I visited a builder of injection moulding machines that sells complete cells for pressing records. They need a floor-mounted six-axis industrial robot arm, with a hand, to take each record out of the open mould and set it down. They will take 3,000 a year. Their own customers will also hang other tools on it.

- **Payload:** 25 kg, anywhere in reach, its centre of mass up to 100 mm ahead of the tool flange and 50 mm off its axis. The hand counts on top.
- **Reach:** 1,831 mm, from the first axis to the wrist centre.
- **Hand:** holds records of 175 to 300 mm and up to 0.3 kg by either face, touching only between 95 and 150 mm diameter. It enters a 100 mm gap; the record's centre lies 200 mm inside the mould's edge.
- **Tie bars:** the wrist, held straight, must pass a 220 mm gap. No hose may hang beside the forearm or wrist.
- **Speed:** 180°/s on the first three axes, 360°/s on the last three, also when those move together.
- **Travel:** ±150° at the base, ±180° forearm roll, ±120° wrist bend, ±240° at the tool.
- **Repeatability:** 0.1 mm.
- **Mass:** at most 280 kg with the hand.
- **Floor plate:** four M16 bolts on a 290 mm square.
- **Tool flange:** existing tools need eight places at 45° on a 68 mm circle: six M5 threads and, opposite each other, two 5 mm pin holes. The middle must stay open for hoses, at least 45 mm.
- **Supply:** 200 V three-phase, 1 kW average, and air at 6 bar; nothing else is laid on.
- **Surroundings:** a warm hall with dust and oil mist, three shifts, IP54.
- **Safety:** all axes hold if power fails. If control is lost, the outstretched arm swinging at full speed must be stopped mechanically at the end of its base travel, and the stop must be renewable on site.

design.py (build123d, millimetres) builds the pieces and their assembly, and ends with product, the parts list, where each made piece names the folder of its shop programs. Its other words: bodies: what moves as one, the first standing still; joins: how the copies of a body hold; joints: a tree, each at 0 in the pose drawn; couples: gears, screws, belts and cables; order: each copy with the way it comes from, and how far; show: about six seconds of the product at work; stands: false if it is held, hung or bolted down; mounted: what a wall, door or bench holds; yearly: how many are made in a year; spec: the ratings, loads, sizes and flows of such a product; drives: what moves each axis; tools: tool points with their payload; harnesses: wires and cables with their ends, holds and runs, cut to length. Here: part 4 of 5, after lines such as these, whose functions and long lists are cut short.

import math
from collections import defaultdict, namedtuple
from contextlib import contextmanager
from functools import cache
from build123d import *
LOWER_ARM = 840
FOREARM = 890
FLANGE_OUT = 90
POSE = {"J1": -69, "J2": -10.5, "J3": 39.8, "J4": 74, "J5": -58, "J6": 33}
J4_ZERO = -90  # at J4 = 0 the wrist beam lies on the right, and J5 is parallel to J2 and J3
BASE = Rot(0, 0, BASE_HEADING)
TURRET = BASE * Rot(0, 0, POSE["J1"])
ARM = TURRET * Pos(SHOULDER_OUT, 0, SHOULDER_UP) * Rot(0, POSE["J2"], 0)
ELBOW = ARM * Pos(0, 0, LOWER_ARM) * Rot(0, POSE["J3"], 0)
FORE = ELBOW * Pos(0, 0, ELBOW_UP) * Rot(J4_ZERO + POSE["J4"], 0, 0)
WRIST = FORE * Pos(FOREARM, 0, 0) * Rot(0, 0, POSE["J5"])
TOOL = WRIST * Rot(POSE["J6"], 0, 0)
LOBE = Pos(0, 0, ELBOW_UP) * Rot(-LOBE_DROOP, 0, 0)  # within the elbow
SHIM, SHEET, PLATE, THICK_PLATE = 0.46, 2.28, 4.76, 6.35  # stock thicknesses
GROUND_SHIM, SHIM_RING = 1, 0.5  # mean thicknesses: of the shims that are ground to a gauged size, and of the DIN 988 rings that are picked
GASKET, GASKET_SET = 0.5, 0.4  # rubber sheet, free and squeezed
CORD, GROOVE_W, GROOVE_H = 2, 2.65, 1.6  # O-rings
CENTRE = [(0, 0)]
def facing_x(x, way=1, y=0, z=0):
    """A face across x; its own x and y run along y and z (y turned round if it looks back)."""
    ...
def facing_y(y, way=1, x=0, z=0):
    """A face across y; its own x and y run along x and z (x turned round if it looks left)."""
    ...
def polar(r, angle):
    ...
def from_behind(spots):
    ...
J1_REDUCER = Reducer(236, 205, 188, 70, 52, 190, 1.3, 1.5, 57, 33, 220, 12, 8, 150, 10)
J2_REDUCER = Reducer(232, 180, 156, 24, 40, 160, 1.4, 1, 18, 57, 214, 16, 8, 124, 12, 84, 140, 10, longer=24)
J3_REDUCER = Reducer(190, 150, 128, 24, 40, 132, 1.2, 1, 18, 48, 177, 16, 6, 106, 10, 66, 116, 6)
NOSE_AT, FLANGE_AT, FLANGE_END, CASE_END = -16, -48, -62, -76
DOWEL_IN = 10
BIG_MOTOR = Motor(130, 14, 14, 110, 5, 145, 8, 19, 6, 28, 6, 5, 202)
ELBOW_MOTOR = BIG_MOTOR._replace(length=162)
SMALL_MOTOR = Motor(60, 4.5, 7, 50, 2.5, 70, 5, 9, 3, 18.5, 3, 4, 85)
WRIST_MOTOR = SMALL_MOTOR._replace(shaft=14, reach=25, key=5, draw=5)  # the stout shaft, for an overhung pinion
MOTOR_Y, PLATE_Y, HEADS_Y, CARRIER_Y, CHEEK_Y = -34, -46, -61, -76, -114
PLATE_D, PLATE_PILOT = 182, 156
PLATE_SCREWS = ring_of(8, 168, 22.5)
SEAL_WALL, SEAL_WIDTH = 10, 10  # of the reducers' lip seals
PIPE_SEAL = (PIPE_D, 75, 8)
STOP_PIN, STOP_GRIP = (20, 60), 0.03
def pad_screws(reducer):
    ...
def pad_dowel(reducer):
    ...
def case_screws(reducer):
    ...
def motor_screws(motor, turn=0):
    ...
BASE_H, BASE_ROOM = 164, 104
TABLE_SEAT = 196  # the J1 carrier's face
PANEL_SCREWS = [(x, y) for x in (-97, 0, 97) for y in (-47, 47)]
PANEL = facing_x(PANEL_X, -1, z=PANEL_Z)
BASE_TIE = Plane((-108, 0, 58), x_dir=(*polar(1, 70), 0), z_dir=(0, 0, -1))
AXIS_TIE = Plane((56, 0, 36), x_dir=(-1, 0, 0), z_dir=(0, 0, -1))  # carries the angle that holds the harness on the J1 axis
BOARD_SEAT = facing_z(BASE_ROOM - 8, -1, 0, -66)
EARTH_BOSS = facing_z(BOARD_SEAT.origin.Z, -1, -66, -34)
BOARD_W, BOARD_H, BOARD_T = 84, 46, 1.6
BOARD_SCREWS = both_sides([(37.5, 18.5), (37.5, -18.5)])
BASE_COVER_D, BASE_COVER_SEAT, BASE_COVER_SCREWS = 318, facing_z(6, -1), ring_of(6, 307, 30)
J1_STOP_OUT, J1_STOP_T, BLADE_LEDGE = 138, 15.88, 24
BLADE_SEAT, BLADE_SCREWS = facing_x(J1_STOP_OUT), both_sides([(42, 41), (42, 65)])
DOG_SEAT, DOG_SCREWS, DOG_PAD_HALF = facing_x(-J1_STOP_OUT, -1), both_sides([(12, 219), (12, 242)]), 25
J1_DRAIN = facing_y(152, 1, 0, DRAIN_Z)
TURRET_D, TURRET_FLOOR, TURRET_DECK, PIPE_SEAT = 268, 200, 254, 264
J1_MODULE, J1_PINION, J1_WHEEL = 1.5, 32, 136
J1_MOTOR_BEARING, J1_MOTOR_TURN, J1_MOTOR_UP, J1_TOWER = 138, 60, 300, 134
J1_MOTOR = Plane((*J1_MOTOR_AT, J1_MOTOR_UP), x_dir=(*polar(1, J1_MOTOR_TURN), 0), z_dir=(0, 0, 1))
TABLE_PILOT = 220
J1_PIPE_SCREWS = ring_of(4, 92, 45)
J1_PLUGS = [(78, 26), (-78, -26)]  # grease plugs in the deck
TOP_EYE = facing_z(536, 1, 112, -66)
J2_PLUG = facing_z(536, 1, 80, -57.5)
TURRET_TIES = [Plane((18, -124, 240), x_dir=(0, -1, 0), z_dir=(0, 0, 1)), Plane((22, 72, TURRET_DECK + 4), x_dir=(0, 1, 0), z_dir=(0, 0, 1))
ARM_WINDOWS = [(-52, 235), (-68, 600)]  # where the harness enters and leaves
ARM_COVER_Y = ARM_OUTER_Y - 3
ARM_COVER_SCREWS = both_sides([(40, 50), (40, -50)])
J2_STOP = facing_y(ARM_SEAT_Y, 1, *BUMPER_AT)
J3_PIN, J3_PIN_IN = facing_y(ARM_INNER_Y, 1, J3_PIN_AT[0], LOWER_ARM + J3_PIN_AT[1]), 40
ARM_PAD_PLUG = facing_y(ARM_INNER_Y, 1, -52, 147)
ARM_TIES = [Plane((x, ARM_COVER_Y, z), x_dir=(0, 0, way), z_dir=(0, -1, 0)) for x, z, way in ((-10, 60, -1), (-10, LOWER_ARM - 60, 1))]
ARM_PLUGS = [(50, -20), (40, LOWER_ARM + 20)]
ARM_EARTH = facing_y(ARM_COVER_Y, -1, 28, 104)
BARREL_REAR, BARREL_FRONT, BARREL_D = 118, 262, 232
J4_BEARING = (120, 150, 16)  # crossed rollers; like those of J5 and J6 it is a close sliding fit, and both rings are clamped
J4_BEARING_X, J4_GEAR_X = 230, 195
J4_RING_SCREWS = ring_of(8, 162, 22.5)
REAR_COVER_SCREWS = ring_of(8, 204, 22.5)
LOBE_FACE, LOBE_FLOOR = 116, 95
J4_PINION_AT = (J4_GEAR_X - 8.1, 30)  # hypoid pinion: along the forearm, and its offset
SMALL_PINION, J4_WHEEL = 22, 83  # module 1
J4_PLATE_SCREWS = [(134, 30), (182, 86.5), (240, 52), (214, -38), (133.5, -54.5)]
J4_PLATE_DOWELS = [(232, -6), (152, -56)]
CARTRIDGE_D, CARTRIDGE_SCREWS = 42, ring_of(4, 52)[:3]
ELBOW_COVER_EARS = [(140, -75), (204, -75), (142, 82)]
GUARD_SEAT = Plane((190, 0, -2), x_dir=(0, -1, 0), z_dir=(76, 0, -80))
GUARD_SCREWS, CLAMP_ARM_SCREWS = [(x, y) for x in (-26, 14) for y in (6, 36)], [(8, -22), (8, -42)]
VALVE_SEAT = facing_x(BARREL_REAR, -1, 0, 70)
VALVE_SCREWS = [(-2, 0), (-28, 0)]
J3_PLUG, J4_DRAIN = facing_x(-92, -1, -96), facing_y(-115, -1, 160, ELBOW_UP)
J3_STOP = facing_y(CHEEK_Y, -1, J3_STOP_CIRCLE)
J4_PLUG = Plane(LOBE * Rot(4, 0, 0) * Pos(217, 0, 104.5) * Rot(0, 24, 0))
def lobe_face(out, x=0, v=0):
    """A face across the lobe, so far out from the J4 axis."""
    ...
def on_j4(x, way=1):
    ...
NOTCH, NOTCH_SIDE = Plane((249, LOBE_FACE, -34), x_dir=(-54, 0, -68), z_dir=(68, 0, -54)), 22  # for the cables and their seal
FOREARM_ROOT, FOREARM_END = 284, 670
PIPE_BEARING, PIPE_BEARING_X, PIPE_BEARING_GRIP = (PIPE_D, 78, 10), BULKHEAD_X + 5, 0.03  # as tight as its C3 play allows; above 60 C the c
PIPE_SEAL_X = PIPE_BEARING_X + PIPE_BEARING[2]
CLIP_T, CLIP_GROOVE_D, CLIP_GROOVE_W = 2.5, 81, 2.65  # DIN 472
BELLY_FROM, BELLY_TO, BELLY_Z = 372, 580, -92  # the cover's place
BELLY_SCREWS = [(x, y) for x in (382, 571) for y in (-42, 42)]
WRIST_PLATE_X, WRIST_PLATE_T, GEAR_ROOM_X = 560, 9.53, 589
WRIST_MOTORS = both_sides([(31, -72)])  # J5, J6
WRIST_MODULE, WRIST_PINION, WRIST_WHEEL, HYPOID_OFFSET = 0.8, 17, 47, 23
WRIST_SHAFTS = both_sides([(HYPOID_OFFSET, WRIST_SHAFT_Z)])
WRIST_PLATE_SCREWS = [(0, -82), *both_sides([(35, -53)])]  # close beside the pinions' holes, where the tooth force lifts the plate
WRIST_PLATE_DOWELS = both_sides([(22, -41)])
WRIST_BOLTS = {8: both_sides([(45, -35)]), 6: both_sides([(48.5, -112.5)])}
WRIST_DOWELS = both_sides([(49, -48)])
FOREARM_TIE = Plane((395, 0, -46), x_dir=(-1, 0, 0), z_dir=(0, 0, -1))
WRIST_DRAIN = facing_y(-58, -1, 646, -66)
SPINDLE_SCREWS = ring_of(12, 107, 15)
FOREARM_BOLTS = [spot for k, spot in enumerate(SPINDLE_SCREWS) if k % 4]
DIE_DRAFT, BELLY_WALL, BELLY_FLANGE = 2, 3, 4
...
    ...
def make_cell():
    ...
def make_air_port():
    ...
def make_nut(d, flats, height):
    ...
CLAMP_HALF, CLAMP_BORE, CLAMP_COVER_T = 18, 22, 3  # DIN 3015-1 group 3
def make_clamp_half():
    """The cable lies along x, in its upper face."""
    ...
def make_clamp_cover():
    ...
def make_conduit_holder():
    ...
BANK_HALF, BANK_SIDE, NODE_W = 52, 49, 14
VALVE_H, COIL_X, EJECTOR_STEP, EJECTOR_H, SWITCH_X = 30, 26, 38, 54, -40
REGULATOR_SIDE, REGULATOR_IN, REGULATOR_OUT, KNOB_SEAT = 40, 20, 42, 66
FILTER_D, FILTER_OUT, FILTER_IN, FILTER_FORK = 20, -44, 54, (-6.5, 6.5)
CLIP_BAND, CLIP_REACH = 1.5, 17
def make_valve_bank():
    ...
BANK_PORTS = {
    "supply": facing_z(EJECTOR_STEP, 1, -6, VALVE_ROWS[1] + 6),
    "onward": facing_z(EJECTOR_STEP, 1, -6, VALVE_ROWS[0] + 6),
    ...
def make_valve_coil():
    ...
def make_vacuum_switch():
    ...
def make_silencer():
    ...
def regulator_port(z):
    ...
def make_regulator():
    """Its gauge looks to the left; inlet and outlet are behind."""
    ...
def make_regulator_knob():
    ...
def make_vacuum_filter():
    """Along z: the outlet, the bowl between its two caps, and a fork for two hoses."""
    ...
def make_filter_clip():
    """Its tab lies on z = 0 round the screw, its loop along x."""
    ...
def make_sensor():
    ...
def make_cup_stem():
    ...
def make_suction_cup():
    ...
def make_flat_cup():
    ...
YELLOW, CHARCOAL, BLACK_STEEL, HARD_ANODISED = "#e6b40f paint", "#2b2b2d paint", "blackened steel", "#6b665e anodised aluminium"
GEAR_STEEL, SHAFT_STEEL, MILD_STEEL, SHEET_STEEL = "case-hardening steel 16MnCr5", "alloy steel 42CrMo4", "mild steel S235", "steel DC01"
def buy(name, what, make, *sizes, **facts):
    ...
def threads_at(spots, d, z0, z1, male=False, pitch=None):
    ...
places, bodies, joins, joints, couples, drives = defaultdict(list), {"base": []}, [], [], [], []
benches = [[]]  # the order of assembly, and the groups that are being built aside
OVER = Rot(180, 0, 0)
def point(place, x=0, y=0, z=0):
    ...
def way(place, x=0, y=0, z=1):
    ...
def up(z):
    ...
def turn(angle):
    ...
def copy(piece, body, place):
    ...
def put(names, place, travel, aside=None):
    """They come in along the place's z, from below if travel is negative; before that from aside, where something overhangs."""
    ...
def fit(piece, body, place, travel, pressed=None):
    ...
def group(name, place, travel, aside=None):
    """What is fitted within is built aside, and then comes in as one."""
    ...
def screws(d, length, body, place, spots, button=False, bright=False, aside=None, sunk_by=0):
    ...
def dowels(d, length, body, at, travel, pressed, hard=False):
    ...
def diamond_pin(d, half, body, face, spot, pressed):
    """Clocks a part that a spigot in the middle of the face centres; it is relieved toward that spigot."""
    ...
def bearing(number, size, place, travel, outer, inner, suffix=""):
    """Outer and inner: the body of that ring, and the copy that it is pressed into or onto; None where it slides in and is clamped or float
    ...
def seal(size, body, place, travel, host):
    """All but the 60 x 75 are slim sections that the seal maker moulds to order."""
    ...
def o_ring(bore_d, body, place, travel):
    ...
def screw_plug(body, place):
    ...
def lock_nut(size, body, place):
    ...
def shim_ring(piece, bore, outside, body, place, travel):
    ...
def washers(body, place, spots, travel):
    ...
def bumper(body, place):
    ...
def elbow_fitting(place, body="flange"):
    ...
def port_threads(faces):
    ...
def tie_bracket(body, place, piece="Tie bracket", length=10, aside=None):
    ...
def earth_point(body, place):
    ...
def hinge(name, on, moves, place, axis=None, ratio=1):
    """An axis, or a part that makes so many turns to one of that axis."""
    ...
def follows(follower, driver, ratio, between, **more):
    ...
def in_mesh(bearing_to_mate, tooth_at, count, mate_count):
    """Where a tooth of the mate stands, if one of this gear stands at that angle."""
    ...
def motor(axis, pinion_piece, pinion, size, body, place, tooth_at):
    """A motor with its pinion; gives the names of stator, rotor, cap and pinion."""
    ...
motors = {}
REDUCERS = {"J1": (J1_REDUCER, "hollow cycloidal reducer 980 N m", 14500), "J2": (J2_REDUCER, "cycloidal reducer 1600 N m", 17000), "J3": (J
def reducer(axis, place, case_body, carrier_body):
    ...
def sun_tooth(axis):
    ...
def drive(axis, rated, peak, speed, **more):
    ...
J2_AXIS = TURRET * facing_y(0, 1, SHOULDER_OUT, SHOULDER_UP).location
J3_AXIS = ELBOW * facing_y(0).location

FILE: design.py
J4_AXIS, J4_OUTPUT = ELBOW * on_j4(0).location, FORE * facing_x(0).location
J5_AXIS = FORE * Pos(FOREARM, 0, 0)
J6_AXIS, J6_OUTPUT = WRIST * facing_x(0).location, TOOL * facing_x(0).location
hinge("J1", "base", "turret", TURRET * up(160))
hinge("J2", "turret", "lower arm", J2_AXIS * up(CHEEK_Y))
hinge("J3", "lower arm", "elbow", J3_AXIS * up(CHEEK_Y))
hinge("J4", "elbow", "forearm", J4_AXIS * up(J4_BEARING_X + 8))
hinge("J5", "forearm", "wrist", J5_AXIS * up(J5_BEARING_Z + 4))
hinge("J6", "wrist", "flange", J6_AXIS * up(J6_BEARING_X + 4))
ties = {}

# Base and J1
fit("Base", "base", BASE, 50)
seal(PIPE_SEAL, "base", BASE * up(109), 70, "Base-1")
screw_plug("base", BASE * J1_DRAIN.location)
with group("turret", TURRET, 120):
    fit("Turret", "turret", TURRET, 50)
    seal(PIPE_SEAL, "turret", TURRET * up(262) * OVER, 80, "Turret-1")
    centre_tooth = sun_tooth("J1")
    with group("centre gear", TURRET, -70):
        fit("Centre gear", "centre gear", TURRET * turn(centre_tooth), -70)
        bearing("6815", (75, 95, 10), TURRET * up(243), 20, ("turret", None), ("centre gear", "Centre gear-1"))
        bearing("6818", (90, 115, 13), TURRET * up(207), -50, ("turret", None), ("centre gear", "Centre gear-1"))
    with group("J1 reducer", TURRET, -70):
        reducer("J1", TURRET * up(TABLE_SEAT), "base", "turret")
        o_ring(J1_REDUCER.nose, "base", BASE * up(TABLE_SEAT - 69), -30)
        with group("J1 table", TURRET, 50):
            fit("J1 table", "turret", TURRET, 50)
            o_ring(TABLE_PILOT, "turret", TURRET * up(205), 30)
            seal((J1_REDUCER.nose, J1_REDUCER.nose + 2 * SEAL_WALL, SEAL_WIDTH), "turret", TURRET * up(169), -30, "J1 table-1")
        screws(10, 30, "turret", TURRET * up(TABLE_TOP), pad_screws(J1_REDUCER))
    screws(8, 35, "turret", TURRET * up(180) * OVER, TABLE_HOLES[0].spots)
screws(8, 40, "base", BASE * up(BASE_ROOM + 1) * OVER, case_screws(J1_REDUCER))

for piece, body, place, spots in (("Stop blade", "base", BASE * BLADE_SEAT.location, BLADE_SCREWS), ("Stop dog", "turret", TURRET * DOG_SEAT.location, DOG_SCREWS)):
    fit(piece, body, place, 40)
    screws(12, 35, body, place * up(J1_STOP_T), spots)
with group("J1 pipe", TURRET, 180):
    fit("J1 pipe", "turret", TURRET * up(J1_PIPE_TOP - J1_PIPE_LENGTH), 50)
    joins.append([fit("J1 pipe flange", "turret", TURRET * up(PIPE_SEAT), 70), "J1 pipe-1", "weld"])
screws(4, 8, "turret", TURRET * up(PIPE_SEAT + SHEET), J1_PIPE_SCREWS)
fit("Pipe grommet", "turret", TURRET * up(J1_PIPE_TOP - J1_PIPE_LENGTH), -25, "J1 pipe-1")
bung = TURRET * up(J1_PIPE_TOP + 2 - BUNG_T)
fit("Pipe bung", "turret", bung, 25, "J1 pipe-1")
for x, y in J1_PLUGS:
    screw_plug("turret", TURRET * Pos(x, y, TURRET_DECK))
ties["turret"], ties["deck"] = (tie_bracket("turret", TURRET * face.location) for face in TURRET_TIES)
with group("J1 motor", TURRET, 100):
    tooth = in_mesh(J1_MOTOR_BEARING, centre_tooth, J1_WHEEL, J1_PINION) - J1_MOTOR_TURN
    motor("J1", "J1 pinion", J1_INPUT, BIG_MOTOR, "turret", TURRET * J1_MOTOR.location, tooth)
screws(8, 25, "turret", motors["J1"].place * up(BIG_MOTOR.flange), motor_screws(BIG_MOTOR))
hinge("centre gear", "turret", "centre gear", TURRET * up(230), "J1", J1_REDUCER.pins * J1_REDUCER.planet / J1_REDUCER.sun)
follows("centre gear", "J1 crank 1", -J1_REDUCER.planet / J1_REDUCER.sun, ["Centre gear-1", "J1 reducer crank-1"])
follows("J1 rotor", "centre gear", -J1_WHEEL / J1_PINION, [motors["J1"].pinion, "Centre gear-1"])
drive("J1", 980, 2450, 210)  # the reducer's ratings; the motor gives 12 N m x 128

# Lower arm with both reducers
ARM_HUB = {"J2": ARM * facing_y(0).location, "J3": ARM * facing_y(0, 1, 0, LOWER_ARM).location}
seal((J2_REDUCER.nose, J2_REDUCER.nose + 2 * SEAL_WALL, SEAL_WIDTH), "turret", J2_AXIS * up(CHEEK_Y + 1), -30, "Turret-1")
with group("lower arm", J2_AXIS, -80):
    fit("Lower arm", "lower arm", ARM, 50)
    for axis, carrier_at, carrier_body, length in (("J2", J2_AXIS, "turret", 30), ("J3", J3_AXIS, "elbow", 25)):
        size, hub = REDUCERS[axis][0], ARM_HUB[axis]
        with group(f"{axis} reducer", hub, 50):
            reducer(axis, carrier_at * up(CARRIER_Y), "lower arm", carrier_body)
            diamond_pin(size.dowel, DOWEL_IN, carrier_body, carrier_at * up(CARRIER_Y), pad_dowel(size), f"{axis} reducer carrier-1")
            o_ring(size.nose, "lower arm", hub * up(CARRIER_Y - 69), -30)
        screws(size.case_screw, length, "lower arm", hub * up(CARRIER_Y + FLANGE_AT), case_screws(size))
    bumper("lower arm", ARM * J2_STOP.location)
    dowels(*STOP_PIN, "lower arm", [ARM * J3_PIN.location * up(-J3_PIN_IN)], 50, "Lower arm-1", hard=True)
    screw_plug("lower arm", ARM * ARM_PAD_PLUG.location)
    for spot in ARM_PLUGS:
        screw_plug("lower arm", ARM * facing_y(ARM_COVER_Y, -1, *spot).location)
    ties["shoulder"], ties["arm top"] = (tie_bracket("lower arm", ARM * face.location) for face in ARM_TIES)
    arm_stud = ARM * ARM_EARTH.location
    arm_screw = earth_point("lower arm", arm_stud)


def close_cheek(axis, body, centre, size, motor_size, motor_turn, length, washer=0):
    """Bolts a carrier to its cheek, over washers where that is aluminium, and adds the plate and the motor."""
    for spot in pad_screws(size) if washer else []:
        fit(buy("Hard washer M10", "hardened washer ISO 7092 M10 300 HV", make_washer, 10.5, 18, washer, material="steel", finish="steel"), body, centre * Pos(*spot, HEADS_Y), 25)
    screws(size.pad_screw, length, body, centre * up(HEADS_Y + washer), pad_screws(size))
    place = centre * up(MOTOR_Y) * turn(motor_turn)
    with group(f"{axis} plate", place, 30):
        fit("Motor plate", body, place, 30)
        o_ring(PLATE_PILOT, body, place * up(PLATE_GROOVE), -20)
    screws(6, 16, body, place * up(-6.5), PLATE_SCREWS)
    with group(f"{axis} motor", place, 70):
        motor(axis, "Input gear", ARM_INPUT, motor_size, body, place, sun_tooth(axis) - motor_turn)
    screws(8, 25, body, place * up(motor_size.flange), motor_screws(motor_size))
    follows(f"{axis} rotor", f"{axis} crank 1", -size.planet / size.sun, [motors[axis].pinion, f"{axis} reducer crank-1"])


close_cheek("J2", "turret", J2_AXIS, J2_REDUCER, BIG_MOTOR, 225, 30)
drive("J2", 1290, 3200, 210)  # 12 N m x 126.7 x 0.85
fit(buy("Lifting eye", "eye bolt DIN 580 M10, 230 kg", make_eye_bolt, material="steel", finish="zinc steel", threads=threads_at(CENTRE, 10, 0, -17, True)), "turret", TURRET * TOP_EYE.location * turn(-50), 25)
screw_plug("turret", TURRET * J2_PLUG.location)

# Elbow with the J4 gearing
HYPOID = {"J4": 16, "J5": 24, "J6": 13}


def hypoid(axis, name, make, *sizes, **facts):
    return buy(f"{axis} hypoid {name}", f"hypoid reducer gear set {HYPOID[axis]}:1, lapped pair", make, *sizes, material=GEAR_STEEL, finish="steel", **facts)


def hypoid_pinion(axis, place, bearings, nut_at, make, *sizes):
    (_, end), (_, start), _ = pinion_journal(bearings.bore, nut_at)
    return fit(hypoid(axis, "pinion", make, *sizes, threads=threads_at(CENTRE, bearings.bore, start, end, True, 1)), f"{axis} shaft", place, 60)


def parallel_key(key, body, place, shaft, aside=None):
    size = f"{key.width}x{key.height}x{key.length}"
    name = copy(buy(f"Key {size}", f"parallel key DIN 6885 {'BA'[key.round_ends]} {size}", make_key, key, material="steel C45", finish="steel"), body, place)
    put([name], place * facing_x(0).location, 12, aside)
    joins.append([name, shaft, "press"])


with group("elbow", J3_AXIS, 70):
    fit("Elbow housing", "elbow", ELBOW, 50)
    seal((J3_REDUCER.nose, J3_REDUCER.nose + 2 * SEAL_WALL, SEAL_WIDTH), "elbow", J3_AXIS * up(CHEEK_Y + 1), -30, "Elbow housing-1")
    bearing("RB12016", J4_BEARING, J4_AXIS * up(J4_BEARING_X), -140, ("elbow", None), ("forearm", None))
    fit("J4 bearing ring", "elbow", J4_AXIS * up(J4_BEARING_X - PLATE), -130)
    screws(5, 14, "elbow", J4_AXIS * up(J4_BEARING_X - PLATE) * OVER, J4_RING_SCREWS)
    seal((125, 145, 10), "elbow", J4_AXIS * up(BARREL_FRONT) * OVER, -30, "Elbow housing-1")
    fit("J4 spindle", "forearm", J4_OUTPUT, 160)
    fit("J4 gear shim", "forearm", J4_OUTPUT * up(J4_BEARING_X - GROUND_SHIM), -130)
    fit("J4 spindle shim", "forearm", J4_OUTPUT * up(J4_GEAR_BACK), -130)
    j4_ring = fit(hypoid("J4", "ring gear", make_j4_ring_gear), "forearm", J4_OUTPUT, -130)
    J4_HEADS = FORE * facing_x(201.5, -1).location
    screws(6, 20, "forearm", J4_HEADS, from_behind(SPINDLE_SCREWS[::4]))
    cartridge = ELBOW * lobe_face(LOBE_FLOOR + GROUND_SHIM - CARTRIDGE_IN, *J4_PINION_AT).location * OVER
    fit("Cartridge shim", "elbow", cartridge * up(GROUND_SHIM - CARTRIDGE_IN) * OVER, 40)
    with group("J4 cartridge", cartridge, -80):
        fit("Pinion cartridge", "elbow", cartridge, 50)
        seats = ("elbow", "Pinion cartridge-1"), ("J4 shaft", "J4 hypoid pinion-1")
        bearing("30202", PINION_BEARING, cartridge * OVER, -20, *seats)
        j4_pinion = hypoid_pinion("J4", cartridge, PINION_BEARING, J4_SPAN + J4_HUB, make_j4_hypoid_pinion)
        fit("Inner spacer", "J4 shaft", cartridge * up(PINION_BEARING.cone - J4_SPAN), -40)
        bearing("30202", PINION_BEARING, cartridge * up(-J4_SPAN), -30, *seats)
        parallel_key(J4_KEY, "J4 shaft", cartridge, j4_pinion)
    screws(5, 14, "elbow", cartridge * up(CARTRIDGE_END) * OVER, CARTRIDGE_SCREWS, button=True, sunk_by=10)
    tail = cartridge * up(-J4_SPAN) * OVER
    fit("J4 wheel", "J4 shaft", tail, 30, j4_pinion)  # warmed, and drawn home by the nut
    lock_nut(J4_NUT, "J4 shaft", tail * up(J4_HUB))
    lobe = ELBOW * lobe_face(LOBE_FACE).location
    dowels(5, 12, "elbow", [lobe * Pos(x, y, -6) for x, y in from_behind(J4_PLATE_DOWELS)], 20, "Elbow housing-1")
    fit("J4 gasket", "elbow", lobe, 30)
    cover_seat = ELBOW * LOBE * Pos(0, GASKET_SET)
    notch = cover_seat * NOTCH.location * up(1 - NOTCH_SEAL_T)
    put([copy("Notch seal", "elbow", notch)], lobe, 30)
    joins.append(["Notch seal-1", "J4 gasket-1", "glue"])
    fit("J4 motor plate", "elbow", lobe * up(GASKET_SET), 30)
    screws(5, 16, "elbow", lobe * up(GASKET_SET + MOTOR_PLATE_T), from_behind(J4_PLATE_SCREWS))
    place = lobe * up(GASKET_SET) * J4_PLATE_TOP.location * turn(180)
    with group("J4 motor", place, 50):
        motor("J4", "J4 pinion", J4_INPUT, SMALL_MOTOR, "elbow", place, in_mesh(180 - 246, 0, J4_WHEEL, SMALL_PINION) - 180)
    screws(5, 12, "elbow", place * up(SMALL_MOTOR.flange), motor_screws(SMALL_MOTOR))
    bumper("elbow", ELBOW * J3_STOP.location)
    for face in (J3_PLUG, J4_PLUG.offset(-3), J4_DRAIN):
        screw_plug("elbow", ELBOW * face.location)
close_cheek("J3", "elbow", J3_AXIS, J3_REDUCER, ELBOW_MOTOR, 180, 35, 1.6)
drive("J3", 600, 1500, 265)  # the reducer's ratings; the motor gives 8 N m x 106.7
hinge("J4 shaft", "elbow", "J4 shaft", tail)
follows("J4 shaft", "J4", HYPOID["J4"], [j4_pinion, j4_ring], unit=True)
follows("J4 rotor", "J4 shaft", -J4_WHEEL / SMALL_PINION, [motors["J4"].pinion, "J4 wheel-1"])
drive("J4", 70, 210, 420)  # 1.4 N m x 60.4 x 0.83

# Forearm with the two wrist motors
with group("forearm", J4_OUTPUT, 40):
    fit("Forearm", "forearm", FORE, 50)
    seal(PIPE_SEAL, "forearm", J4_OUTPUT * up(PIPE_SEAL_X), -110, "Forearm-1")
    bearing("6812", PIPE_BEARING, J4_OUTPUT * up(PIPE_BEARING_X), -100, ("forearm", "Forearm-1"), ("elbow", None), "-2RS C3")
    clip = buy("Circlip", "internal circlip DIN 472 78x2.5", make_circlip, material="spring steel", finish=BLACK_STEEL, flexible=True)
    fit(clip, "forearm", J4_OUTPUT * up(PIPE_BEARING_X - CLIP_T), -100)
    ties["forearm"] = tie_bracket("forearm", FORE * FOREARM_TIE.location, aside=way(FORE, 110, 0, -90))
    plate = J4_OUTPUT * up(WRIST_PLATE_X - WRIST_PLATE_T)
    dowels(5, 30, "forearm", [J4_OUTPUT * Pos(y, z, WRIST_PLATE_X - 5) for y, z in WRIST_PLATE_DOWELS], 120, "Forearm-1")
    with group("wrist motors", plate, -45, way(FORE, z=-110)):
        fit("Wrist motor plate", "forearm", plate, 20)
        for axis, (y, z), (shaft_y, shaft_z) in zip(("J5", "J6"), WRIST_MOTORS, WRIST_SHAFTS):
            place = plate * Pos(y, z) * OVER * turn(-90)
            tooth = in_mesh(math.degrees(math.atan2(z - shaft_z, y - shaft_y)), 0, WRIST_WHEEL, WRIST_PINION)
            with group(f"{axis} motor", place, 70):
                motor(axis, "Wrist pinion", WRIST_INPUT, WRIST_MOTOR, "forearm", place, 90 - tooth)
            screws(5, 12, "forearm", place * up(WRIST_MOTOR.flange), motor_screws(WRIST_MOTOR))
    screw_plug("forearm", FORE * WRIST_DRAIN.location)
    washers("forearm", J4_OUTPUT * up(GEAR_ROOM_X), WRIST_PLATE_SCREWS, 90)
    screws(5, 35, "forearm", J4_OUTPUT * up(GEAR_ROOM_X + 1), WRIST_PLATE_SCREWS)
screws(6, 100, "forearm", J4_HEADS, from_behind(FOREARM_BOLTS))
with group("rear cover", J4_AXIS, -40):
    fit("Rear cover", "elbow", J4_AXIS, 50)
    seal((95, 115, 8), "elbow", J4_AXIS * up(121), 30, "Rear cover-1")
    o_ring(184, "elbow", J4_AXIS * up(123), 30)
screws(6, 20, "elbow", J4_AXIS * up(REAR_COVER_X) * OVER, REAR_COVER_SCREWS)
J4_MIDDLE = J4_AXIS * turn(J4_ZERO)  # the wrist's cables enter in line with their tie in the forearm at J4 = 0, so that they wind alike both ways
collar = J4_MIDDLE * up(REAR_COVER_X + 4)
with group("J4 pipe", J4_AXIS, -300):
    fit("J4 pipe", "elbow", J4_MIDDLE * up(REAR_COVER_X - PLATE), 50)
    joins.append([fit("J4 pipe flange", "elbow", J4_MIDDLE * up(REAR_COVER_X - PLATE), -20), "J4 pipe-1", "weld"])
    fit("Pipe collar", "elbow", collar, 285, "J4 pipe-1")
screws(4, 12, "elbow", J4_MIDDLE * up(REAR_COVER_X - PLATE) * OVER, J4_PIPE_SCREWS)
conduit_guide = J4_MIDDLE * up(REAR_COVER_X - PLATE) * OVER * turn(180)
fit("Conduit guide", "elbow", conduit_guide, 20)
screws(4, 8, "elbow", conduit_guide * up(GUIDE_FLANGE), CONDUIT_RING_SCREWS)
ties["pipe"] = tie_bracket("elbow", J4_MIDDLE * Pos(0, -REAR_TIE_DOWN, REAR_COVER_X - PLATE) * turn(90) * OVER, "Tie angle", 14)
dowels(6, 16, "forearm", [J4_OUTPUT * Pos(y, z, FOREARM_END - 9) for y, z in WRIST_DOWELS], 20, "Forearm-1")

# Wrist, built on a bench
with group("wrist", J4_OUTPUT, 110):
    fit("Wrist beam", "forearm", FORE, 50)
    bearing("RA10008", J5_BEARING, J5_AXIS * up(J5_BEARING_Z), -60, ("forearm", None), ("wrist", None))
    fit("J5 bearing ring", "forearm", J5_AXIS * up(J5_BEARING_Z - J5_RING_T), -60)
    screws(3, 8, "forearm", J5_AXIS * up(J5_BEARING_Z - J5_RING_T) * OVER, J5_RING_SCREWS)
    seal((120, 135, 7), "forearm", J5_AXIS * up(BEAM_TOP) * OVER, -30, "Wrist beam-1")
    with group("J5 spindle", WRIST, 40):
        fit("J5 spindle", "wrist", WRIST, 40)
        seats = ("wrist", "J5 spindle-1"), ("bevel shaft", "J5 bevel gear-1")
        bearing("32906", BEVEL_BEARING, WRIST * up(BEVEL_BOTTOM), -20, *seats)
        fit("Bevel spacer", "bevel shaft", WRIST * up(BEVEL_BOTTOM + BEVEL_BEARING.cone), 25)
        bearing("32906", BEVEL_BEARING, WRIST * up(BEVEL_TOP) * OVER, -20, *seats)
        bevel_turn = 180 / J5_BEVEL + (POSE["J6"] + 90) * J6_BEVEL / J5_BEVEL
        bevel = WRIST * turn(bevel_turn) * OVER
        diamond_pin(6, WRIST_PIN_IN, "wrist", WRIST * up(J5_SPINDLE_SEAT) * OVER, J5_GEAR_PIN, "J5 spindle-1")
        diamond_pin(5, WRIST_PIN_IN, "wrist", WRIST * up(DISC_SEAT), DISC_PIN, "J5 spindle-1")
        with group("bevel shaft", bevel, -60):
            fit("J5 bevel gear", "bevel shaft", bevel, -50)
            shim_ring("Shim ring", BEVEL_BEARING.bore, 42, "bevel shaft", bevel * up(BEVEL_BACK), 60)
        fit("Tilting body", "wrist", WRIST, 40)
        washers("wrist", WRIST * up(DISC_WASHERS), DISC_SCREWS, 15)
        screws(5, 25, "wrist", WRIST * up(DISC_TOP), DISC_SCREWS, button=True)
        screws(5, 12, "wrist", WRIST * up(FRONT_HEADS) * OVER, FRONT_SCREWS)
    fit("J5 spindle shim", "wrist", WRIST * up(J5_SPINDLE_SEAT - GROUND_SHIM), -60)
    with group("J5 ring gear", WRIST, -60):
        ring_gears = {"J5": fit(hypoid("J5", "ring gear", make_j5_ring_gear), "wrist", WRIST, -50)}
        fit("J5 gear shim", "wrist", WRIST * up(J5_BEARING_Z - GROUND_SHIM), 20)
    screws(6, 16, "wrist", WRIST * up(J5_GEAR_HEADS) * OVER, J5_GEAR_SCREWS)
    shim_ring("Shim ring", BEVEL_BEARING.bore, 42, "bevel shaft", bevel * up(-BEVEL_BOTTOM), 50)
    parallel_key(BEVEL_KEY, "bevel shaft", bevel, "J5 bevel gear-1", way(bevel, z=50))
    ring_gears["J6"] = fit(hypoid("J6", "ring gear", make_j6_ring_gear), "bevel shaft", WRIST * turn(bevel_turn), -50, "J5 bevel gear-1")  # warmed, and drawn home by the screw
    fit(buy("Thick washer M10", "hardened washer DIN 6340 M10", make_washer, 10.5, 28, 4, material="steel", finish="steel"), "bevel shaft", bevel * up(J6_HUB_END), 20)
    screws(10, 20, "bevel shaft", bevel * up(J6_HUB_END + 4), CENTRE, button=True)
    shafts = {}
    for axis, (y, z), head, neck in zip(("J5", "J6"), WRIST_SHAFTS, (J5_HEAD, J6_HEAD), (J5_NECK, J6_NECK)):
        body, line = f"{axis} shaft", J4_OUTPUT * Pos(y, z)
        shoulder = line * up(PINION_SHOULDER_X)
        with group(body, line, -230):
            pinion = hypoid_pinion(axis, shoulder, WRIST_BEARING, WRIST_SPAN, make_wrist_hypoid_pinion, head, neck)
            shim_ring("Pinion shim", WRIST_BEARING.bore, 28, body, shoulder, -80)
            seats = ("forearm", None), (body, pinion)
            bearing("32004", WRIST_BEARING, shoulder * OVER, 80, *seats)
            fit("Pinion sleeve", body, shoulder * up(WRIST_BEARING.cone - WRIST_SPAN), -70)
            fit("Short spacer", "forearm", shoulder * up(WRIST_BEARING.width - WRIST_SPAN), -70)
            bearing("32004", WRIST_BEARING, shoulder * up(-WRIST_SPAN), -45, *seats)
            lock_nut(WRIST_NUT, body, shoulder * up(-WRIST_SPAN) * OVER)
            shafts[axis] = fit("Drive shaft", body, line * up(WRIST_WHEEL_X), -40)
            dowels(CROSS_PIN, 14, body, [line * facing_x(-7, 1, 0, WRIST_WHEEL_X + SOCKET_PIN_Z).location], 20, shafts[axis], hard=True)
            fit("Long spacer", "forearm", line * up(SHAFT_BEARING_X + SHAFT_BEARING[2]), -220)
            bearing("6905", SHAFT_BEARING, line * up(SHAFT_BEARING_X), -100, ("forearm", None), (body, None))
        hinge(body, "forearm", body, shoulder * up(-WRIST_SPAN / 2) * OVER)
        follows(body, "J5" if axis == "J5" else "bevel shaft", HYPOID[axis], [pinion, ring_gears[axis]], unit=True)
    fit("Bearing clamp", "forearm", J4_OUTPUT * up(SHAFT_BEARING_X - THICK_PLATE), -90)
    screws(5, 20, "forearm", FORE * facing_x(SHAFT_BEARING_X - THICK_PLATE, -1).location, BEARING_CLAMP_SCREWS)
    for (axis, shaft), (y, z) in zip(shafts.items(), WRIST_SHAFTS):
        body, place = f"{axis} shaft", J4_OUTPUT * Pos(y, z, WRIST_WHEEL_X)
        wheel = fit("Wrist wheel", body, place, -40)
        dowels(CROSS_PIN, 16, body, [place * facing_x(-8, 1, 0, WHEEL_PIN_Z).location], math.copysign(22, y), shaft, hard=True)
        follows(f"{axis} rotor", body, -WRIST_WHEEL / WRIST_PINION, [motors[axis].pinion, wheel])
    fit("J5 gasket", "forearm", J5_AXIS * up(BEAM_BOTTOM - GASKET), -20)
    cover = J5_AXIS * up(BEAM_BOTTOM - 0.8 * GASKET) * OVER
    fit("J5 cover", "forearm", cover, 20)
    screws(4, 10, "forearm", cover * up(SHEET), J5_COVER_SCREWS, button=True)
    seal((56, 68, 6), "wrist", J6_AXIS * up(29.5), 70, "Tilting body-1")
    with group("flange", J6_AXIS, 70):
        fit("Flange shaft", "flange", J6_OUTPUT, 40)
        bearing("RA9008", J6_BEARING, J6_AXIS * up(J6_BEARING_X), -30, ("wrist", None), ("flange", None))
        fit("J6 shim", "flange", J6_OUTPUT * up(J6_GEAR_BACK), -20)
        fit("J6 bevel gear", "flange", J6_OUTPUT, -30)
        screws(4, 25, "flange", J6_OUTPUT * up(48) * OVER, J6_GEAR_SCREWS)
    o_ring(J6_BEARING[1] + 2 * GROOVE_H, "wrist", J6_AXIS * up(J6_FRONT - GROOVE_H / 2), 30)
    fit("J6 cap", "wrist", J6_AXIS * up(J6_FRONT), 30)
    screws(4, 14, "wrist", J6_AXIS * up(J6_CAP_END - 4), J6_CAP_SCREWS)
    seal((95, 106, 6), "wrist", J6_AXIS * up(J6_CAP_END) * OVER, -30, "J6 cap-1")
    fit("Conduit ring", "wrist", J6_AXIS * up(J6_REAR - CONDUIT_RING_T), -20)
    screws(4, 14, "wrist", WRIST * facing_x(J6_REAR - CONDUIT_RING_T, -1).location, CONDUIT_RING_SCREWS, bright=True)
    screw_plug("wrist", WRIST * J6_PLUG.location * up(-3))

screws(8, 30, "forearm", J4_OUTPUT * up(FOREARM_END + BEAM_FLANGE), WRIST_BOLTS[8])
for y, z in WRIST_BOLTS[6]:
    screws(6, 25, "forearm", J4_OUTPUT * up(FOREARM_END + BEAM_FLANGE), [(y, z)], aside=way(FORE, 0, math.copysign(30, y), -30))
hinge("bevel shaft", "wrist", "bevel shaft", WRIST * up(-69))
follows("bevel shaft", "J6", J6_BEVEL / J5_BEVEL, ["J5 bevel gear-1", "J6 bevel gear-1"])
drive("J5", 65, 195, 420)  # 1.4 N m x 66.4 x 0.77 (hypoid) x 0.92 (spur pair, bearings, seal)
# While J5 tilts, the J6 motor must turn with it to keep the flange still; its couples follow J6 alone
drive("J6", 42, 125, 720, **{"with": "J5"})  # 1.4 N m x 39.2 x 0.9 (hypoid) x 0.86 (spur and bevel pairs, bearings, seals)

# Guard, brackets and plugs
guard = ELBOW * GUARD_SEAT.location
put([copy("Motor guard", "elbow", ELBOW)], J3_AXIS, 260)
fit("Clamp arm", "elbow", guard, 20)
screws(6, 14, "elbow", guard * up(PLATE), GUARD_SCREWS + CLAMP_ARM_SCREWS)
cable_clamp, CABLE_CLAMP = guard * Pos(*CLAMP_AT, PLATE + CLAMP_HALF), "cable clamp DIN 3015-1 group 3, 22 mm, with cover plate"
fit(buy("Cable clamp half", CABLE_CLAMP, make_clamp_half, material="PP", finish="#66748c plastic"), "elbow", cable_clamp * up(-CLAMP_HALF), 20)
ties["base"] = tie_bracket("base", BASE * BASE_TIE.location)
axis_angle, axis_seat = tie_bracket("base", BASE * AXIS_TIE.location, "Axis angle")
plugs = {}
for axis, size, power_turn, encoder_turn in (("J1", BIG_MOTOR, -90, 180), ("J2", BIG_MOTOR, 0, 0), ("J3", ELBOW_MOTOR, -50, -15)):
    fitted = motors[axis]
    for kind, what, sizes, socket, heading, host in (
        ("Power", "angled power plug M23 6-pole 28 A", POWER_PLUG, facing_x(size.side / 2 + 4, 1, 0, size.length - POWER_SOCKET_BACK), power_turn, fitted.stator),
        ("Encoder", "angled signal plug M12 8-pole", ENCODER_PLUG, facing_x(44, 1, 0, size.length + ENCODER_SOCKET_UP), encoder_turn, fitted.cap),
    ):
        place = fitted.place * socket.location * turn(heading)
        name = fit(buy(f"{kind} plug", what, make_angled_plug, *sizes, material="PA6-GF30", finish="black plastic"), fitted.body, place, 14, host)
        plugs[axis, kind] = name, place * Pos(sizes[4], 0, sizes[3])

# Board and connector panel
board = BASE * BOARD_SEAT.location
fit("Encoder board", "base", board, 40)
screws(3, 8, "base", board * up(BOARD_T), BOARD_SCREWS)
earth_stud = BASE * EARTH_BOSS.location
earth_screw = earth_point("base", earth_stud)
fit("Panel gasket", "base", BASE * PANEL.location, 20)
panel = BASE * PANEL.location * up(GASKET_SET)
outside = panel * up(PLATE)
with group("panel", panel, 80):
    fit("Connector panel", "base", panel, 20)
    what = "modular heavy-duty bulkhead connector size 16 B: 12 crimp contacts 40 A 690 V, 36 of 10 A 250 V, and earth"
    socket_parts = [buy("Base socket", what, make_base_socket, material="aluminium", finish="grey paint", grams=160), buy("Socket insert", what, make_socket_insert, material="PC", finish="grey plastic", grams=110)]
    put([copy(name, "base", outside * Pos(*SOCKET_AT)) for name in socket_parts], outside, 30)
    screws(4, 8, "base", outside * Pos(*SOCKET_AT, 4), SOCKET_SCREWS)
    what = "screened flange socket M23 17-pole 7 A IP67"
    fit(buy("Signal socket", what, make_signal_socket, material="zinc", finish="nickel", grams=50), "base", outside * Pos(*SIGNAL_AT), 30)
    screws(3, 8, "base", outside * Pos(*SIGNAL_AT, 3), SIGNAL_SCREWS)
    port = buy("Air port", "push-in bulkhead union 6 mm M14x1", make_air_port, material="brass", finish="nickel", threads=threads_at(CENTRE, 14, 0, -PLATE - 14, True, 1))
    fit(port, "base", outside * Pos(*AIR_PORT_AT), 30)
    fit(buy("Port nut", "thin nut M14x1", make_nut, 14, 17, 4, material="brass", finish="nickel", threads=threads_at(CENTRE, 14, 0, 4, False, 1)), "base", panel * Pos(*AIR_PORT_AT, -4), -25)
    screws(4, 8, "base", outside, [EARTH_AT], bright=True)  # for the site's bonding strap
    battery = outside * Pos(*BATTERY_AT)
    fit(buy("Battery case", "panel battery holder for 4 C cells, with contacts and leads", make_battery_case, material="ABS", finish="black plastic"), "base", battery, 70)
    cell = buy("Cell", "alkaline C cell LR14 1.5 V", make_cell, material="steel", finish="#26303a paint", grams=68)
    put([copy(cell, "base", battery * Pos(x, y, 3 - CELL_L / 2) * Rot(180 * k, 0, 0) * up(-CELL_L / 2)) for k, (x, y) in enumerate(CELL_SPOTS)], battery, 60)
    fit(buy("Battery lid", "lid with contact bridges for a 4 C cell holder", make_battery_lid, material="ABS", finish="black plastic"), "base", battery * up(3), 20)
    screws(4, 12, "base", battery * up(7), BATTERY_SCREWS)
screws(5, 14, "base", outside, PANEL_SCREWS)

# Clamp and covers, once the harness is in
fit("Cable clamp half", "elbow", cable_clamp * up(CLAMP_HALF) * OVER, -20)
fit(buy("Cable clamp cover", CABLE_CLAMP, make_clamp_cover, material="steel", finish="zinc steel"), "elbow", cable_clamp * up(CLAMP_HALF), 20)
screws(6, 45, "elbow", cable_clamp * up(CLAMP_HALF + CLAMP_COVER_T), CLAMP_SCREWS)
fit("Base cover", "base", BASE * BASE_COVER_SEAT.location, 20)
screws(4, 10, "base", BASE * BASE_COVER_SEAT.location * up(SHEET), BASE_COVER_SCREWS, button=True)
for (x, z), heading in zip(ARM_WINDOWS, (0, 180)):
    place = ARM * facing_y(ARM_COVER_Y, -1, x, z).location * turn(heading)
    with group(f"arm cover {z}", place, 20):
        cover = fit("Arm cover", "lower arm", place, 20)
        trim = copy(buy("Edge trim", "edge protector strip EPDM for 2 to 2.5 mm sheet", make_edge_trim, material="rubber EPDM", finish="black rubber"), "lower arm", place)
        put([trim], place * Rot(90, 0, 0), 95)
        joins.append([trim, cover, "press"])
    screws(5, 12, "lower arm", place * up(SHEET), ARM_COVER_SCREWS)
put([copy("Elbow cover", "elbow", cover_seat)], lobe, 130)
screws(4, 12, "elbow", lobe * up(GASKET_SET + 3), from_behind(ELBOW_COVER_EARS))
fit("Forearm gasket", "forearm", FORE * up(BELLY_Z - GASKET), -50)
fit("Forearm cover", "forearm", FORE, -50)
screws(5, 12, "forearm", FORE * up(BELLY_JOINT - BELLY_FLANGE) * OVER, BELLY_SCREWS, sunk_by=28)
benches[-1].append({"put": [copy("Wrap", "forearm", FORE)], "in_place": "wound"})
joins.append(["Wrap-1", "Forearm-1", "glue"])  # drawn tight and closed by a self-adhesive hook-and-loop strip, so that it comes off

valve_seat = ELBOW * VALVE_SEAT.location
valve_bank = ELBOW * Pos(*VALVE_BANK_AT, VALVE_DECK)
holder = ELBOW * HOLDER.location
regulator_ports, filters = [], []
with group("valves", valve_seat, 10, way(ELBOW, 0, 260, 0)):
    fit("Valve bracket", "elbow", ELBOW, 20)
    what = "manifold of two vacuum ejectors, each with vacuum switch and blow-off solenoid valve 24 V 1 W; serial link, sensor input, M5 ports"
    buy("Valve bank", what, make_valve_bank, material="aluminium", finish="#8f8a7e paint", grams=520, threads=threads_at(VALVE_BANK_SCREWS, 4, 0, 12) + port_threads(BANK_PORTS.values()))
    buy("Valve coil", what, make_valve_coil, material="PA6-GF30", finish="black plastic", grams=55)
    buy("Vacuum switch", what, make_vacuum_switch, material="PBT-GF30", finish="black plastic", grams=25)
    on_top = [copy(piece, "elbow", valve_bank * Pos(x, y, z)) for piece, x, z in (("Valve coil", COIL_X, VALVE_H), ("Vacuum switch", SWITCH_X, EJECTOR_H)) for y in VALVE_ROWS]
    put([copy("Valve bank", "elbow", valve_bank), *on_top], valve_bank, 40)
    screws(4, 14, "elbow", valve_bank * up(-THICK_PLATE) * OVER, VALVE_BANK_SCREWS)
    buy("Silencer", "sintered bronze silencer M5", make_silencer, material="brass", finish="brass", threads=threads_at(CENTRE, 5, 0, -5, True))
    for port in ("exhaust 0", "exhaust 1"):
        fit("Silencer", "elbow", valve_bank * BANK_PORTS[port].location, 12)
    headings = {"supply": 110, "onward": 118, "blow-off": 100, "vacuum 0": -25, "vacuum 1": -65}  # each elbow is turned toward its hose
    bank_ports = {port: elbow_fitting(valve_bank * BANK_PORTS[port].location * turn(heading), "elbow") for port, heading in headings.items()}
    what, ports = "miniature pressure regulator M5 with gauge", [regulator_port(z) for z in (REGULATOR_IN, REGULATOR_OUT)]
    buy("Regulator", what, make_regulator, material="aluminium", finish="#b3a990 paint", grams=190, threads=threads_at(REGULATOR_SCREWS, 4, 0, 10) + port_threads(ports))
    buy("Regulator knob", what, make_regulator_knob, material="acetal (POM)", finish="#5f83b5 plastic", grams=12)
    for spot, headings in zip(REGULATORS_AT, ((0, 125), (15, 110))):
        place = ELBOW * Pos(*spot, VALVE_DECK)
        put([copy("Regulator", "elbow", place), copy("Regulator knob", "elbow", place * up(KNOB_SEAT))], place, 40)
        screws(4, 14, "elbow", place * up(-THICK_PLATE) * OVER, REGULATOR_SCREWS)
        regulator_ports.append([elbow_fitting(place * port.location * turn(heading), "elbow") for port, heading in zip(ports, headings)])
    buy("Vacuum filter", "in-line vacuum filter with push-in fork, for 6 mm hose", make_vacuum_filter, material="PC", finish="#cfc4a8 plastic", grams=30)
    buy("Filter clip", "nylon P-clip 20 mm", make_filter_clip, material="PA6", finish="#bdb39a plastic", flexible=True)
    for k, (face, slope, shift) in enumerate(zip(FILTER_SEATS, (6, 37), (0, -12)), 1):
        place = ELBOW * face.location * turn(slope)
        bowl = place * facing_x(shift, 1, CLIP_REACH, FILTER_D / 2 + CLIP_BAND).location
        with group(f"filter {k}", place, 40):
            filters.append((fit("Vacuum filter", "elbow", bowl, 20), bowl))
            joins.append([fit("Filter clip", "elbow", place, -30), filters[-1][0], "clamp"])
        screws(3, 10, "elbow", place * up(2 * CLIP_BAND), CENTRE, bright=True)
    buy("Conduit holder", "conduit holder for 43 mm with snap cover and M4 inserts", make_conduit_holder, material="PA6", finish="black plastic", threads=threads_at(HOLDER_SCREWS, 4, 0, 10))
    fit("Conduit holder", "elbow", holder, 20)
    screws(4, 14, "elbow", holder * up(-THICK_PLATE) * OVER, HOLDER_SCREWS)
screws(8, 20, "elbow", valve_seat * up(THICK_PLATE), VALVE_SCREWS, aside=way(ELBOW, 0, 260, 0))
fit("Line clamp", "flange", J6_OUTPUT * up(FLANGE_OUT - 12), 30, "Flange shaft-1")
with group("gripper", J6_OUTPUT, 40):
    fit("Gripper bar", "flange", TOOL, 20)
    fit("Gripper adapter", "flange", J6_OUTPUT * up(FLANGE_OUT), -20)
    diamond_pin(5, WRIST_PIN_IN, "flange", J6_OUTPUT * up(FLANGE_OUT) * OVER, TOOL_PINS[1], "Gripper adapter-1")  # turned over, the second spot is the first; the pin leaves with the hand
    screws(6, 20, "flange", TOOL * facing_x(FLANGE_OUT + 6.5, -1).location, BAR_SCREWS)
screws(5, 16, "flange", J6_OUTPUT * up(FLANGE_OUT + ADAPTER_H - 5.5), TOOL_SCREWS, bright=True)  # before the head, which would stand in the driver's way
core = TOOL * Pos(HEAD_X, 0, BAR_BOTTOM)
lower, upper = core * up(-GASKET_SET - HEAD_T), core * up(BAR_H + GASKET_SET + HEAD_T) * OVER
with group("gripper head", core, -40):
    fit("Gripper head", "flange", lower, 20)
    fit("Head gasket", "flange", core * OVER, -20)
    fit("Head core", "flange", core, 20)
fit("Head gasket", "flange", core * up(BAR_H), 20)
fit("Gripper head", "flange", upper, -20)
screws(5, 60, "flange", upper * OVER, HEAD_BOLTS)
for x, y in HEAD_BOLTS:
    fit(buy("Lock nut M5", "ISO7040 M5", make_nut, 5, 8, 6.2), "flange", lower * OVER * Pos(x, y), 20)
stem = buy("Cup stem", "suction cup holder M5 with sealing ring", make_cup_stem, material="aluminium", finish="aluminium", threads=threads_at(CENTRE, 5, 0, -5, True))
buy("Suction cup", "bellows suction cup 17 mm NBR", make_suction_cup, material="rubber NBR", finish="black rubber")
buy("Flat cup", "flat suction cup 19 mm NBR", make_flat_cup, material="rubber NBR", finish="black rubber")
for cup, plate in (("Suction cup", lower), ("Flat cup", upper)):
    for place in (plate * OVER * Pos(x, y) for x, y in CUP_SPOTS):
        fit(cup, "flange", place, 15, fit(stem, "flange", place, 25))
sensor = TOOL * SENSOR_SEAT.location
fit(buy("Record sensor", "diffuse photoelectric sensor 24 V with lead", make_sensor, material="PBT-GF30", finish="#3a3a3c plastic", grams=45), "flange", sensor, 20)
screws(4, 30, "flange", sensor * up(SENSOR_HEADS), SENSOR_SCREWS, sunk_by=SENSOR_H - SENSOR_HEADS)
# For each vacuum line the elbows at the bar's inlet and outlet and on the head, each turned toward its hose
lines = [
    [elbow_fitting(TOOL * inlet.location * turn(a)), elbow_fitting(TOOL * outlet.location * turn(b)), elbow_fitting(core * CORE_PORTS[port].location * turn(180 * (port < 0)))]
    for (inlet, outlet), (a, b), port in zip(BAR_PASSAGES, ((90, 190), (155, 20), (25, -25), (25, 36)), (LOWER_PORTS[0], UPPER_PORTS[0], LOWER_PORTS[1], UPPER_PORTS[1]))
]


# ---------------------------------------------------------------- wiring
# The cabinet feeds and fuses each rail but the battery's, through the two sockets in the base; its two-channel stop circuit cuts the first two, and the brakes close.
#   Motor phases  200 V three-phase from the six-axis amplifier: J1 and J2 10 A, J3 7.5 A, J4 to J6 2.5 A, as means over a cycle; three cores to each motor.
#                 Peaks are 25, 19 and 7.5 A: J1 to J3 have 40 A contacts in the base socket and 28 A plugs, J4 to J6 have 10 A contacts and 9 A plugs
#   Brakes        90 V DC from the brake output, 0.4 A each; two cores beside them
#   Earth         a core to each motor, a lead from the socket to a screw of its own in the base, and such a screw on the lower arm
#   +5V           encoders, 0.12 A each; through a socket of their own, the encoder board, and screened twisted pairs to each motor.
#                 Each screen's drain wire takes the sixth pin of its plug, in place of the spare core, and the board earths it to the base
#   +6V           four C cells; through the board's fuse and diode to each encoder while the cabinet is off
#   +24V          valve bank and record sensor, 0.2 A; a screened cable to the elbow, with the serial link that works the valves
#   Air           6 bar from the panel's port to the first regulator, 5 bar to the ejectors, and through the second 1.5 bar to blow off;
#                 each ejector serves one face of the head, through its filter and two lines in the conduit, three cups to a line
AMPS = {"J1": 10, "J2": 10, "J3": 7.5, "J4": 2.5, "J5": 2.5, "J6": 2.5}
# J1 to J3 have single cores, loose in a sleeve or braid: a jacketed cable of their size would not bear the twist at J1.
# The other cables are stripped of their jackets from above the bung down, and cross J1 as loose cores, and as screened pairs that each get a thin shrink sleeve
PHASE_CORE, BRAKE_CORE = "2.5 mm2 flex 600 V", "0.5 mm2 flex 600 V"
POWER_PINS = (1, 2, 6, 3, 4, 5)  # U, V, W, earth and brake in an M23 5+PE insert, whose third contact leads and is bonded to the shell
WRIST_CABLE = {"kind": "6x0.34 robot cable", "d": 5.8}  # thin-walled ETFE cores for 600 V
SIGNAL_CABLE = {"kind": "3x2x0.14 screened robot cable", "d": 5}  # each pair has its own screen, and their drain wires are joined at the plugs
WRIST_CORE, SIGNAL_PAIR = "0.34 mm2 flex", {"kind": "1x2x0.14 screened robot cable", "d": 2.9}
HOSE = {"kind": "PU hose 6x4 black", "d": HOSE_D}
BOARD_PLUGS = {"J1": "J3", "J2": "J4", "J3": "J5", "J4": "J6", "J5": "J7", "J6": "J8"}  # axis: socket on the board


def tie(name, bundle):
    bracket, place = ties[name]
    if "angle" in bracket:
        return {"tie": bracket, "at": point(place, ANGLE_REACH + (SHEET + bundle) / 2 + 0.3, 0, ANGLE_RISE), "along": way(place)}
    return {"tie": bracket, "at": point(place, TIE_REACH, 0, TIE_RISE + bundle / 2 + 0.3), "along": way(place, 1, 0, 0)}


def breakout(frame, at, along):
    return {"at": point(frame, *at), "along": way(frame, *along)}


def led(frame, *spots):
    return [point(frame, *spot) for spot in spots]


def motor_end(axis, kind):
    fitted = motors[axis]
    if (axis, kind) in plugs:
        name, place = plugs[axis, kind]
        return {"on": fitted.stator if kind == "Power" else fitted.cap, "drawn": name, "by": "M23 6" if kind == "Power" else "M12 8", "at": point(place), "out": way(place, 1, 0, 0)}
    place = fitted.place * up(SMALL_MOTOR.length) * small_socket(kind.lower(), axis == "J4").location
    return {"on": fitted.cap, "by": "Mini-Fit 2x3" if kind == "Power" else "Micro-Fit 2x3", "at": point(place), "out": way(place), "row": way(place, 1, 0, 0), "keyed": "by length and label", "fitted_in_place": True}


def contacts(on, back, columns, rows, pitch, amps):
    """A field of crimp contacts in the back of a socket."""
    spots = [(pitch * (i - (columns - 1) / 2), pitch * (j - (rows - 1) / 2)) for i in range(columns) for j in range(rows)]
    return {"on": on, "by": "ferrule", "amps": amps, "at": point(back), "out": way(back, z=-1), "pins": {str(k): point(back, *spot) for k, spot in enumerate(spots, 1)}}


def insert_contacts(x, y, *field):
    return contacts("Socket insert-1", outside * Pos(*SOCKET_AT, -10) * Pos(x, y), *field)


def push_in(on, place, at, out):
    return {"on": on, "by": "fitting", "at": point(place, *at), "out": way(place, *out)}


def elbow_end(fitting):
    return push_in(*fitting, (20, 0, 11), (1, 0, 0))


def stripped(cable, start, branch, end, cores):
    """A cable whose jacket begins on this branch above the bung. Its cores: net, pin at the start, pin at the end, colour, amps."""
    strip, lower, upper = f"{branch} strip", [], []
    for net, first, last, colour, load in cores:
        stripped_cores[strip] += 1
        lower.append([net, first, str(stripped_cores[strip]), colour, load])
        upper.append([net, str(stripped_cores[strip]), last, colour, load])
    cables.append({**cable, "from": strip, "to": end, "cores": upper})
    if cable is WRIST_CABLE:
        wires.extend([net, f"{start}.{first}", f"{strip}.{last}", f"{WRIST_CORE} {colour}", load] for net, first, last, colour, load in lower)
    else:
        cables.extend({**SIGNAL_PAIR, "from": start, "to": strip, "cores": lower[k:k + 2]} for k in range(0, len(lower), 2))


def encoder_nets(axis):
    return ["+5V", "GND", f"{axis}_D", f"{axis}_XD", "VBAT", "SCREEN"]


ends = {
    "heavy": insert_contacts(-26, 0, 3, 4, 7, 40),
    "light": insert_contacts(4, 0, 4, 6, 5, 10),
    "outputs": insert_contacts(23, 0, 2, 3, 5, 10),
    "air": push_in("Air port-1", outside * Pos(*AIR_PORT_AT), (0, 0, -PLATE - 14), (0, 0, -1)),
    "regulator": {**elbow_end(regulator_ports[0][0]), "after": "@valves"},
    "valves": {"on": "Valve bank-1", "by": "M8 6", "at": point(valve_bank, -38, -BANK_SIDE - NODE_W, 68), "out": way(valve_bank, 0, -1, 0), "row": way(valve_bank, 1, 0, 0), "after": "@valves"},
}
for branch, at, along in (("deck", (14, 54, 316), (0.1, 0.25, -0.95)), ("turret", (2, -66, 326), (0.2, -0.7, -0.7))):
    ends[f"{branch} strip"] = {"by": "strip", "body": "turret", **breakout(TURRET, at, along)}
cables, wires, stripped_cores = [{**HOSE, "kind": "PU hose 6x4 grey", "from": "air", "to": "regulator"}], [], defaultdict(int)
stripped({**SIGNAL_CABLE, "kind": SIGNAL_CABLE["kind"] + " yellow"}, "outputs", "turret", "valves", [[net, str(k), str(k), colour, 0.2] for k, (net, colour) in enumerate(zip(("+24V", "0V", "TX", "XTX", "RX", "XRX"), ("brown", "blue", "white", "green", "yellow", "grey")), 1)])
for axis, amps in AMPS.items():
    ends |= {f"{axis} power": motor_end(axis, "Power"), f"{axis} encoder": motor_end(axis, "Encoder"), f"{axis} board": {"board": "Encoder board-1", "ref": BOARD_PLUGS[axis], "keyed": "by length and label"}}
    index = int(axis[1]) - 1
    phases = [(f"{axis}_U", "brown", amps), (f"{axis}_V", "black", amps), (f"{axis}_W", "grey", amps), ("PE", "green-yellow", 0), (f"{axis}_BKP", "red", 0.4), (f"{axis}_BKM", "blue", 0.4)]
    signals = zip(encoder_nets(axis), ("red", "black", "white", "green", "yellow", "grey"), (0.12, 0.12, 0.01, 0.01, 0.001, 0.001))
    stripped(SIGNAL_CABLE, f"{axis} board", "deck" if index < 2 else "turret", f"{axis} encoder", [[net, str(k), str(k), colour, load] for k, (net, colour, load) in enumerate(signals, 1)])
    if axis in REDUCERS:
        pins = [*(f"heavy.{4 * index + k}" for k in (1, 2, 3, 4)), *(f"light.{2 * index + k}" for k in (1, 2))]
        wires += [[net, pins[k - 1], f"{axis} power.{POWER_PINS[k - 1]}", f"{PHASE_CORE if k < 5 else BRAKE_CORE} {colour}", load] for k, (net, colour, load) in enumerate(phases, 1)]
    else:
        stripped(WRIST_CABLE, "light", "turret", f"{axis} power", [[net, str(6 * (index - 2) + k), str(k), colour, load] for k, (net, colour, load) in enumerate(phases, 1)])
# J3's earth core is looped through a lug for two on the lower arm, which bonds that with its covers and brackets
ends["arm earth"] = {"on": arm_screw, "by": "ring M5", "at": point(arm_stud), "out": way(ARM, -0.4, 0, -0.9), "row": way(arm_stud)}
j3_earth = next(wire for wire in wires if wire[2] == "J3 power.3")
wires.append(["PE", "arm earth.1", *j3_earth[2:]])
j3_earth[2] = "arm earth.1"
# One greased bundle crosses J1, straight up the axis from the axis angle to the bung, and takes the turn as twist; it is tied with J1 at mid-range. Below the angle it lies still.
# The air hose bears less twist: it passes that tie, and twists over its whole length from the panel to the bung
to_the_axis = led(BASE, (-80, 60, 31), (-48, 72, 25), (-22, 52, 21), (-8, 20, 24))
hose_to_the_axis = led(BASE, (-140, -64, 78), (-100, -50, 44), (-62, -32, 22), (-30, -18, 44), (-18, -10, 100), (-17, -9, 200))
round_the_pipe = [point(J4_MIDDLE, *polar(37.3, angle), x) for x, angle in ((135, -87), (165, -65), (195, -25), (225, 8), (255, 18), (285, 5), (315, -12))]
into_the_neck = led(ELBOW, (276, 42, 48), (246, 72, 44), (208, 70, 50), (190, 36, 56))
arm_harness = {
    "name": "Arm",
    "after": "Encoder board-1",
    "ends": ends,

    "holds": {
        "board": breakout(BASE, (-85, -78, 32), (1, 0, 0)),
        "base": tie("base", J1_BUNDLE),
        "axis": {"tie": axis_angle, "at": point(axis_seat, AXIS_TIE.origin.X, 0, -AXIS_ANGLE_RISE), "along": way(BASE)},
        "bung": {"by": "Pipe bung-1", "at": point(bung, z=BUNG_T / 2), "along": way(bung)},
        "deck": tie("deck", 19),
        "turret": tie("turret", 23),
        "shoulder": tie("shoulder", 23),
        "arm top": tie("arm top", 23),
        "elbow": {"by": "Cable clamp half-1", "at": point(cable_clamp), "along": way(ELBOW, 0, 1, 0)},
        "notch": {"by": "Notch seal-1", "at": point(notch, *NOTCH_CABLES, NOTCH_SEAL_T / 2), "along": way(notch)},
        "pipe": tie("pipe", 14),
        "forearm": tie("forearm", 14),
    },
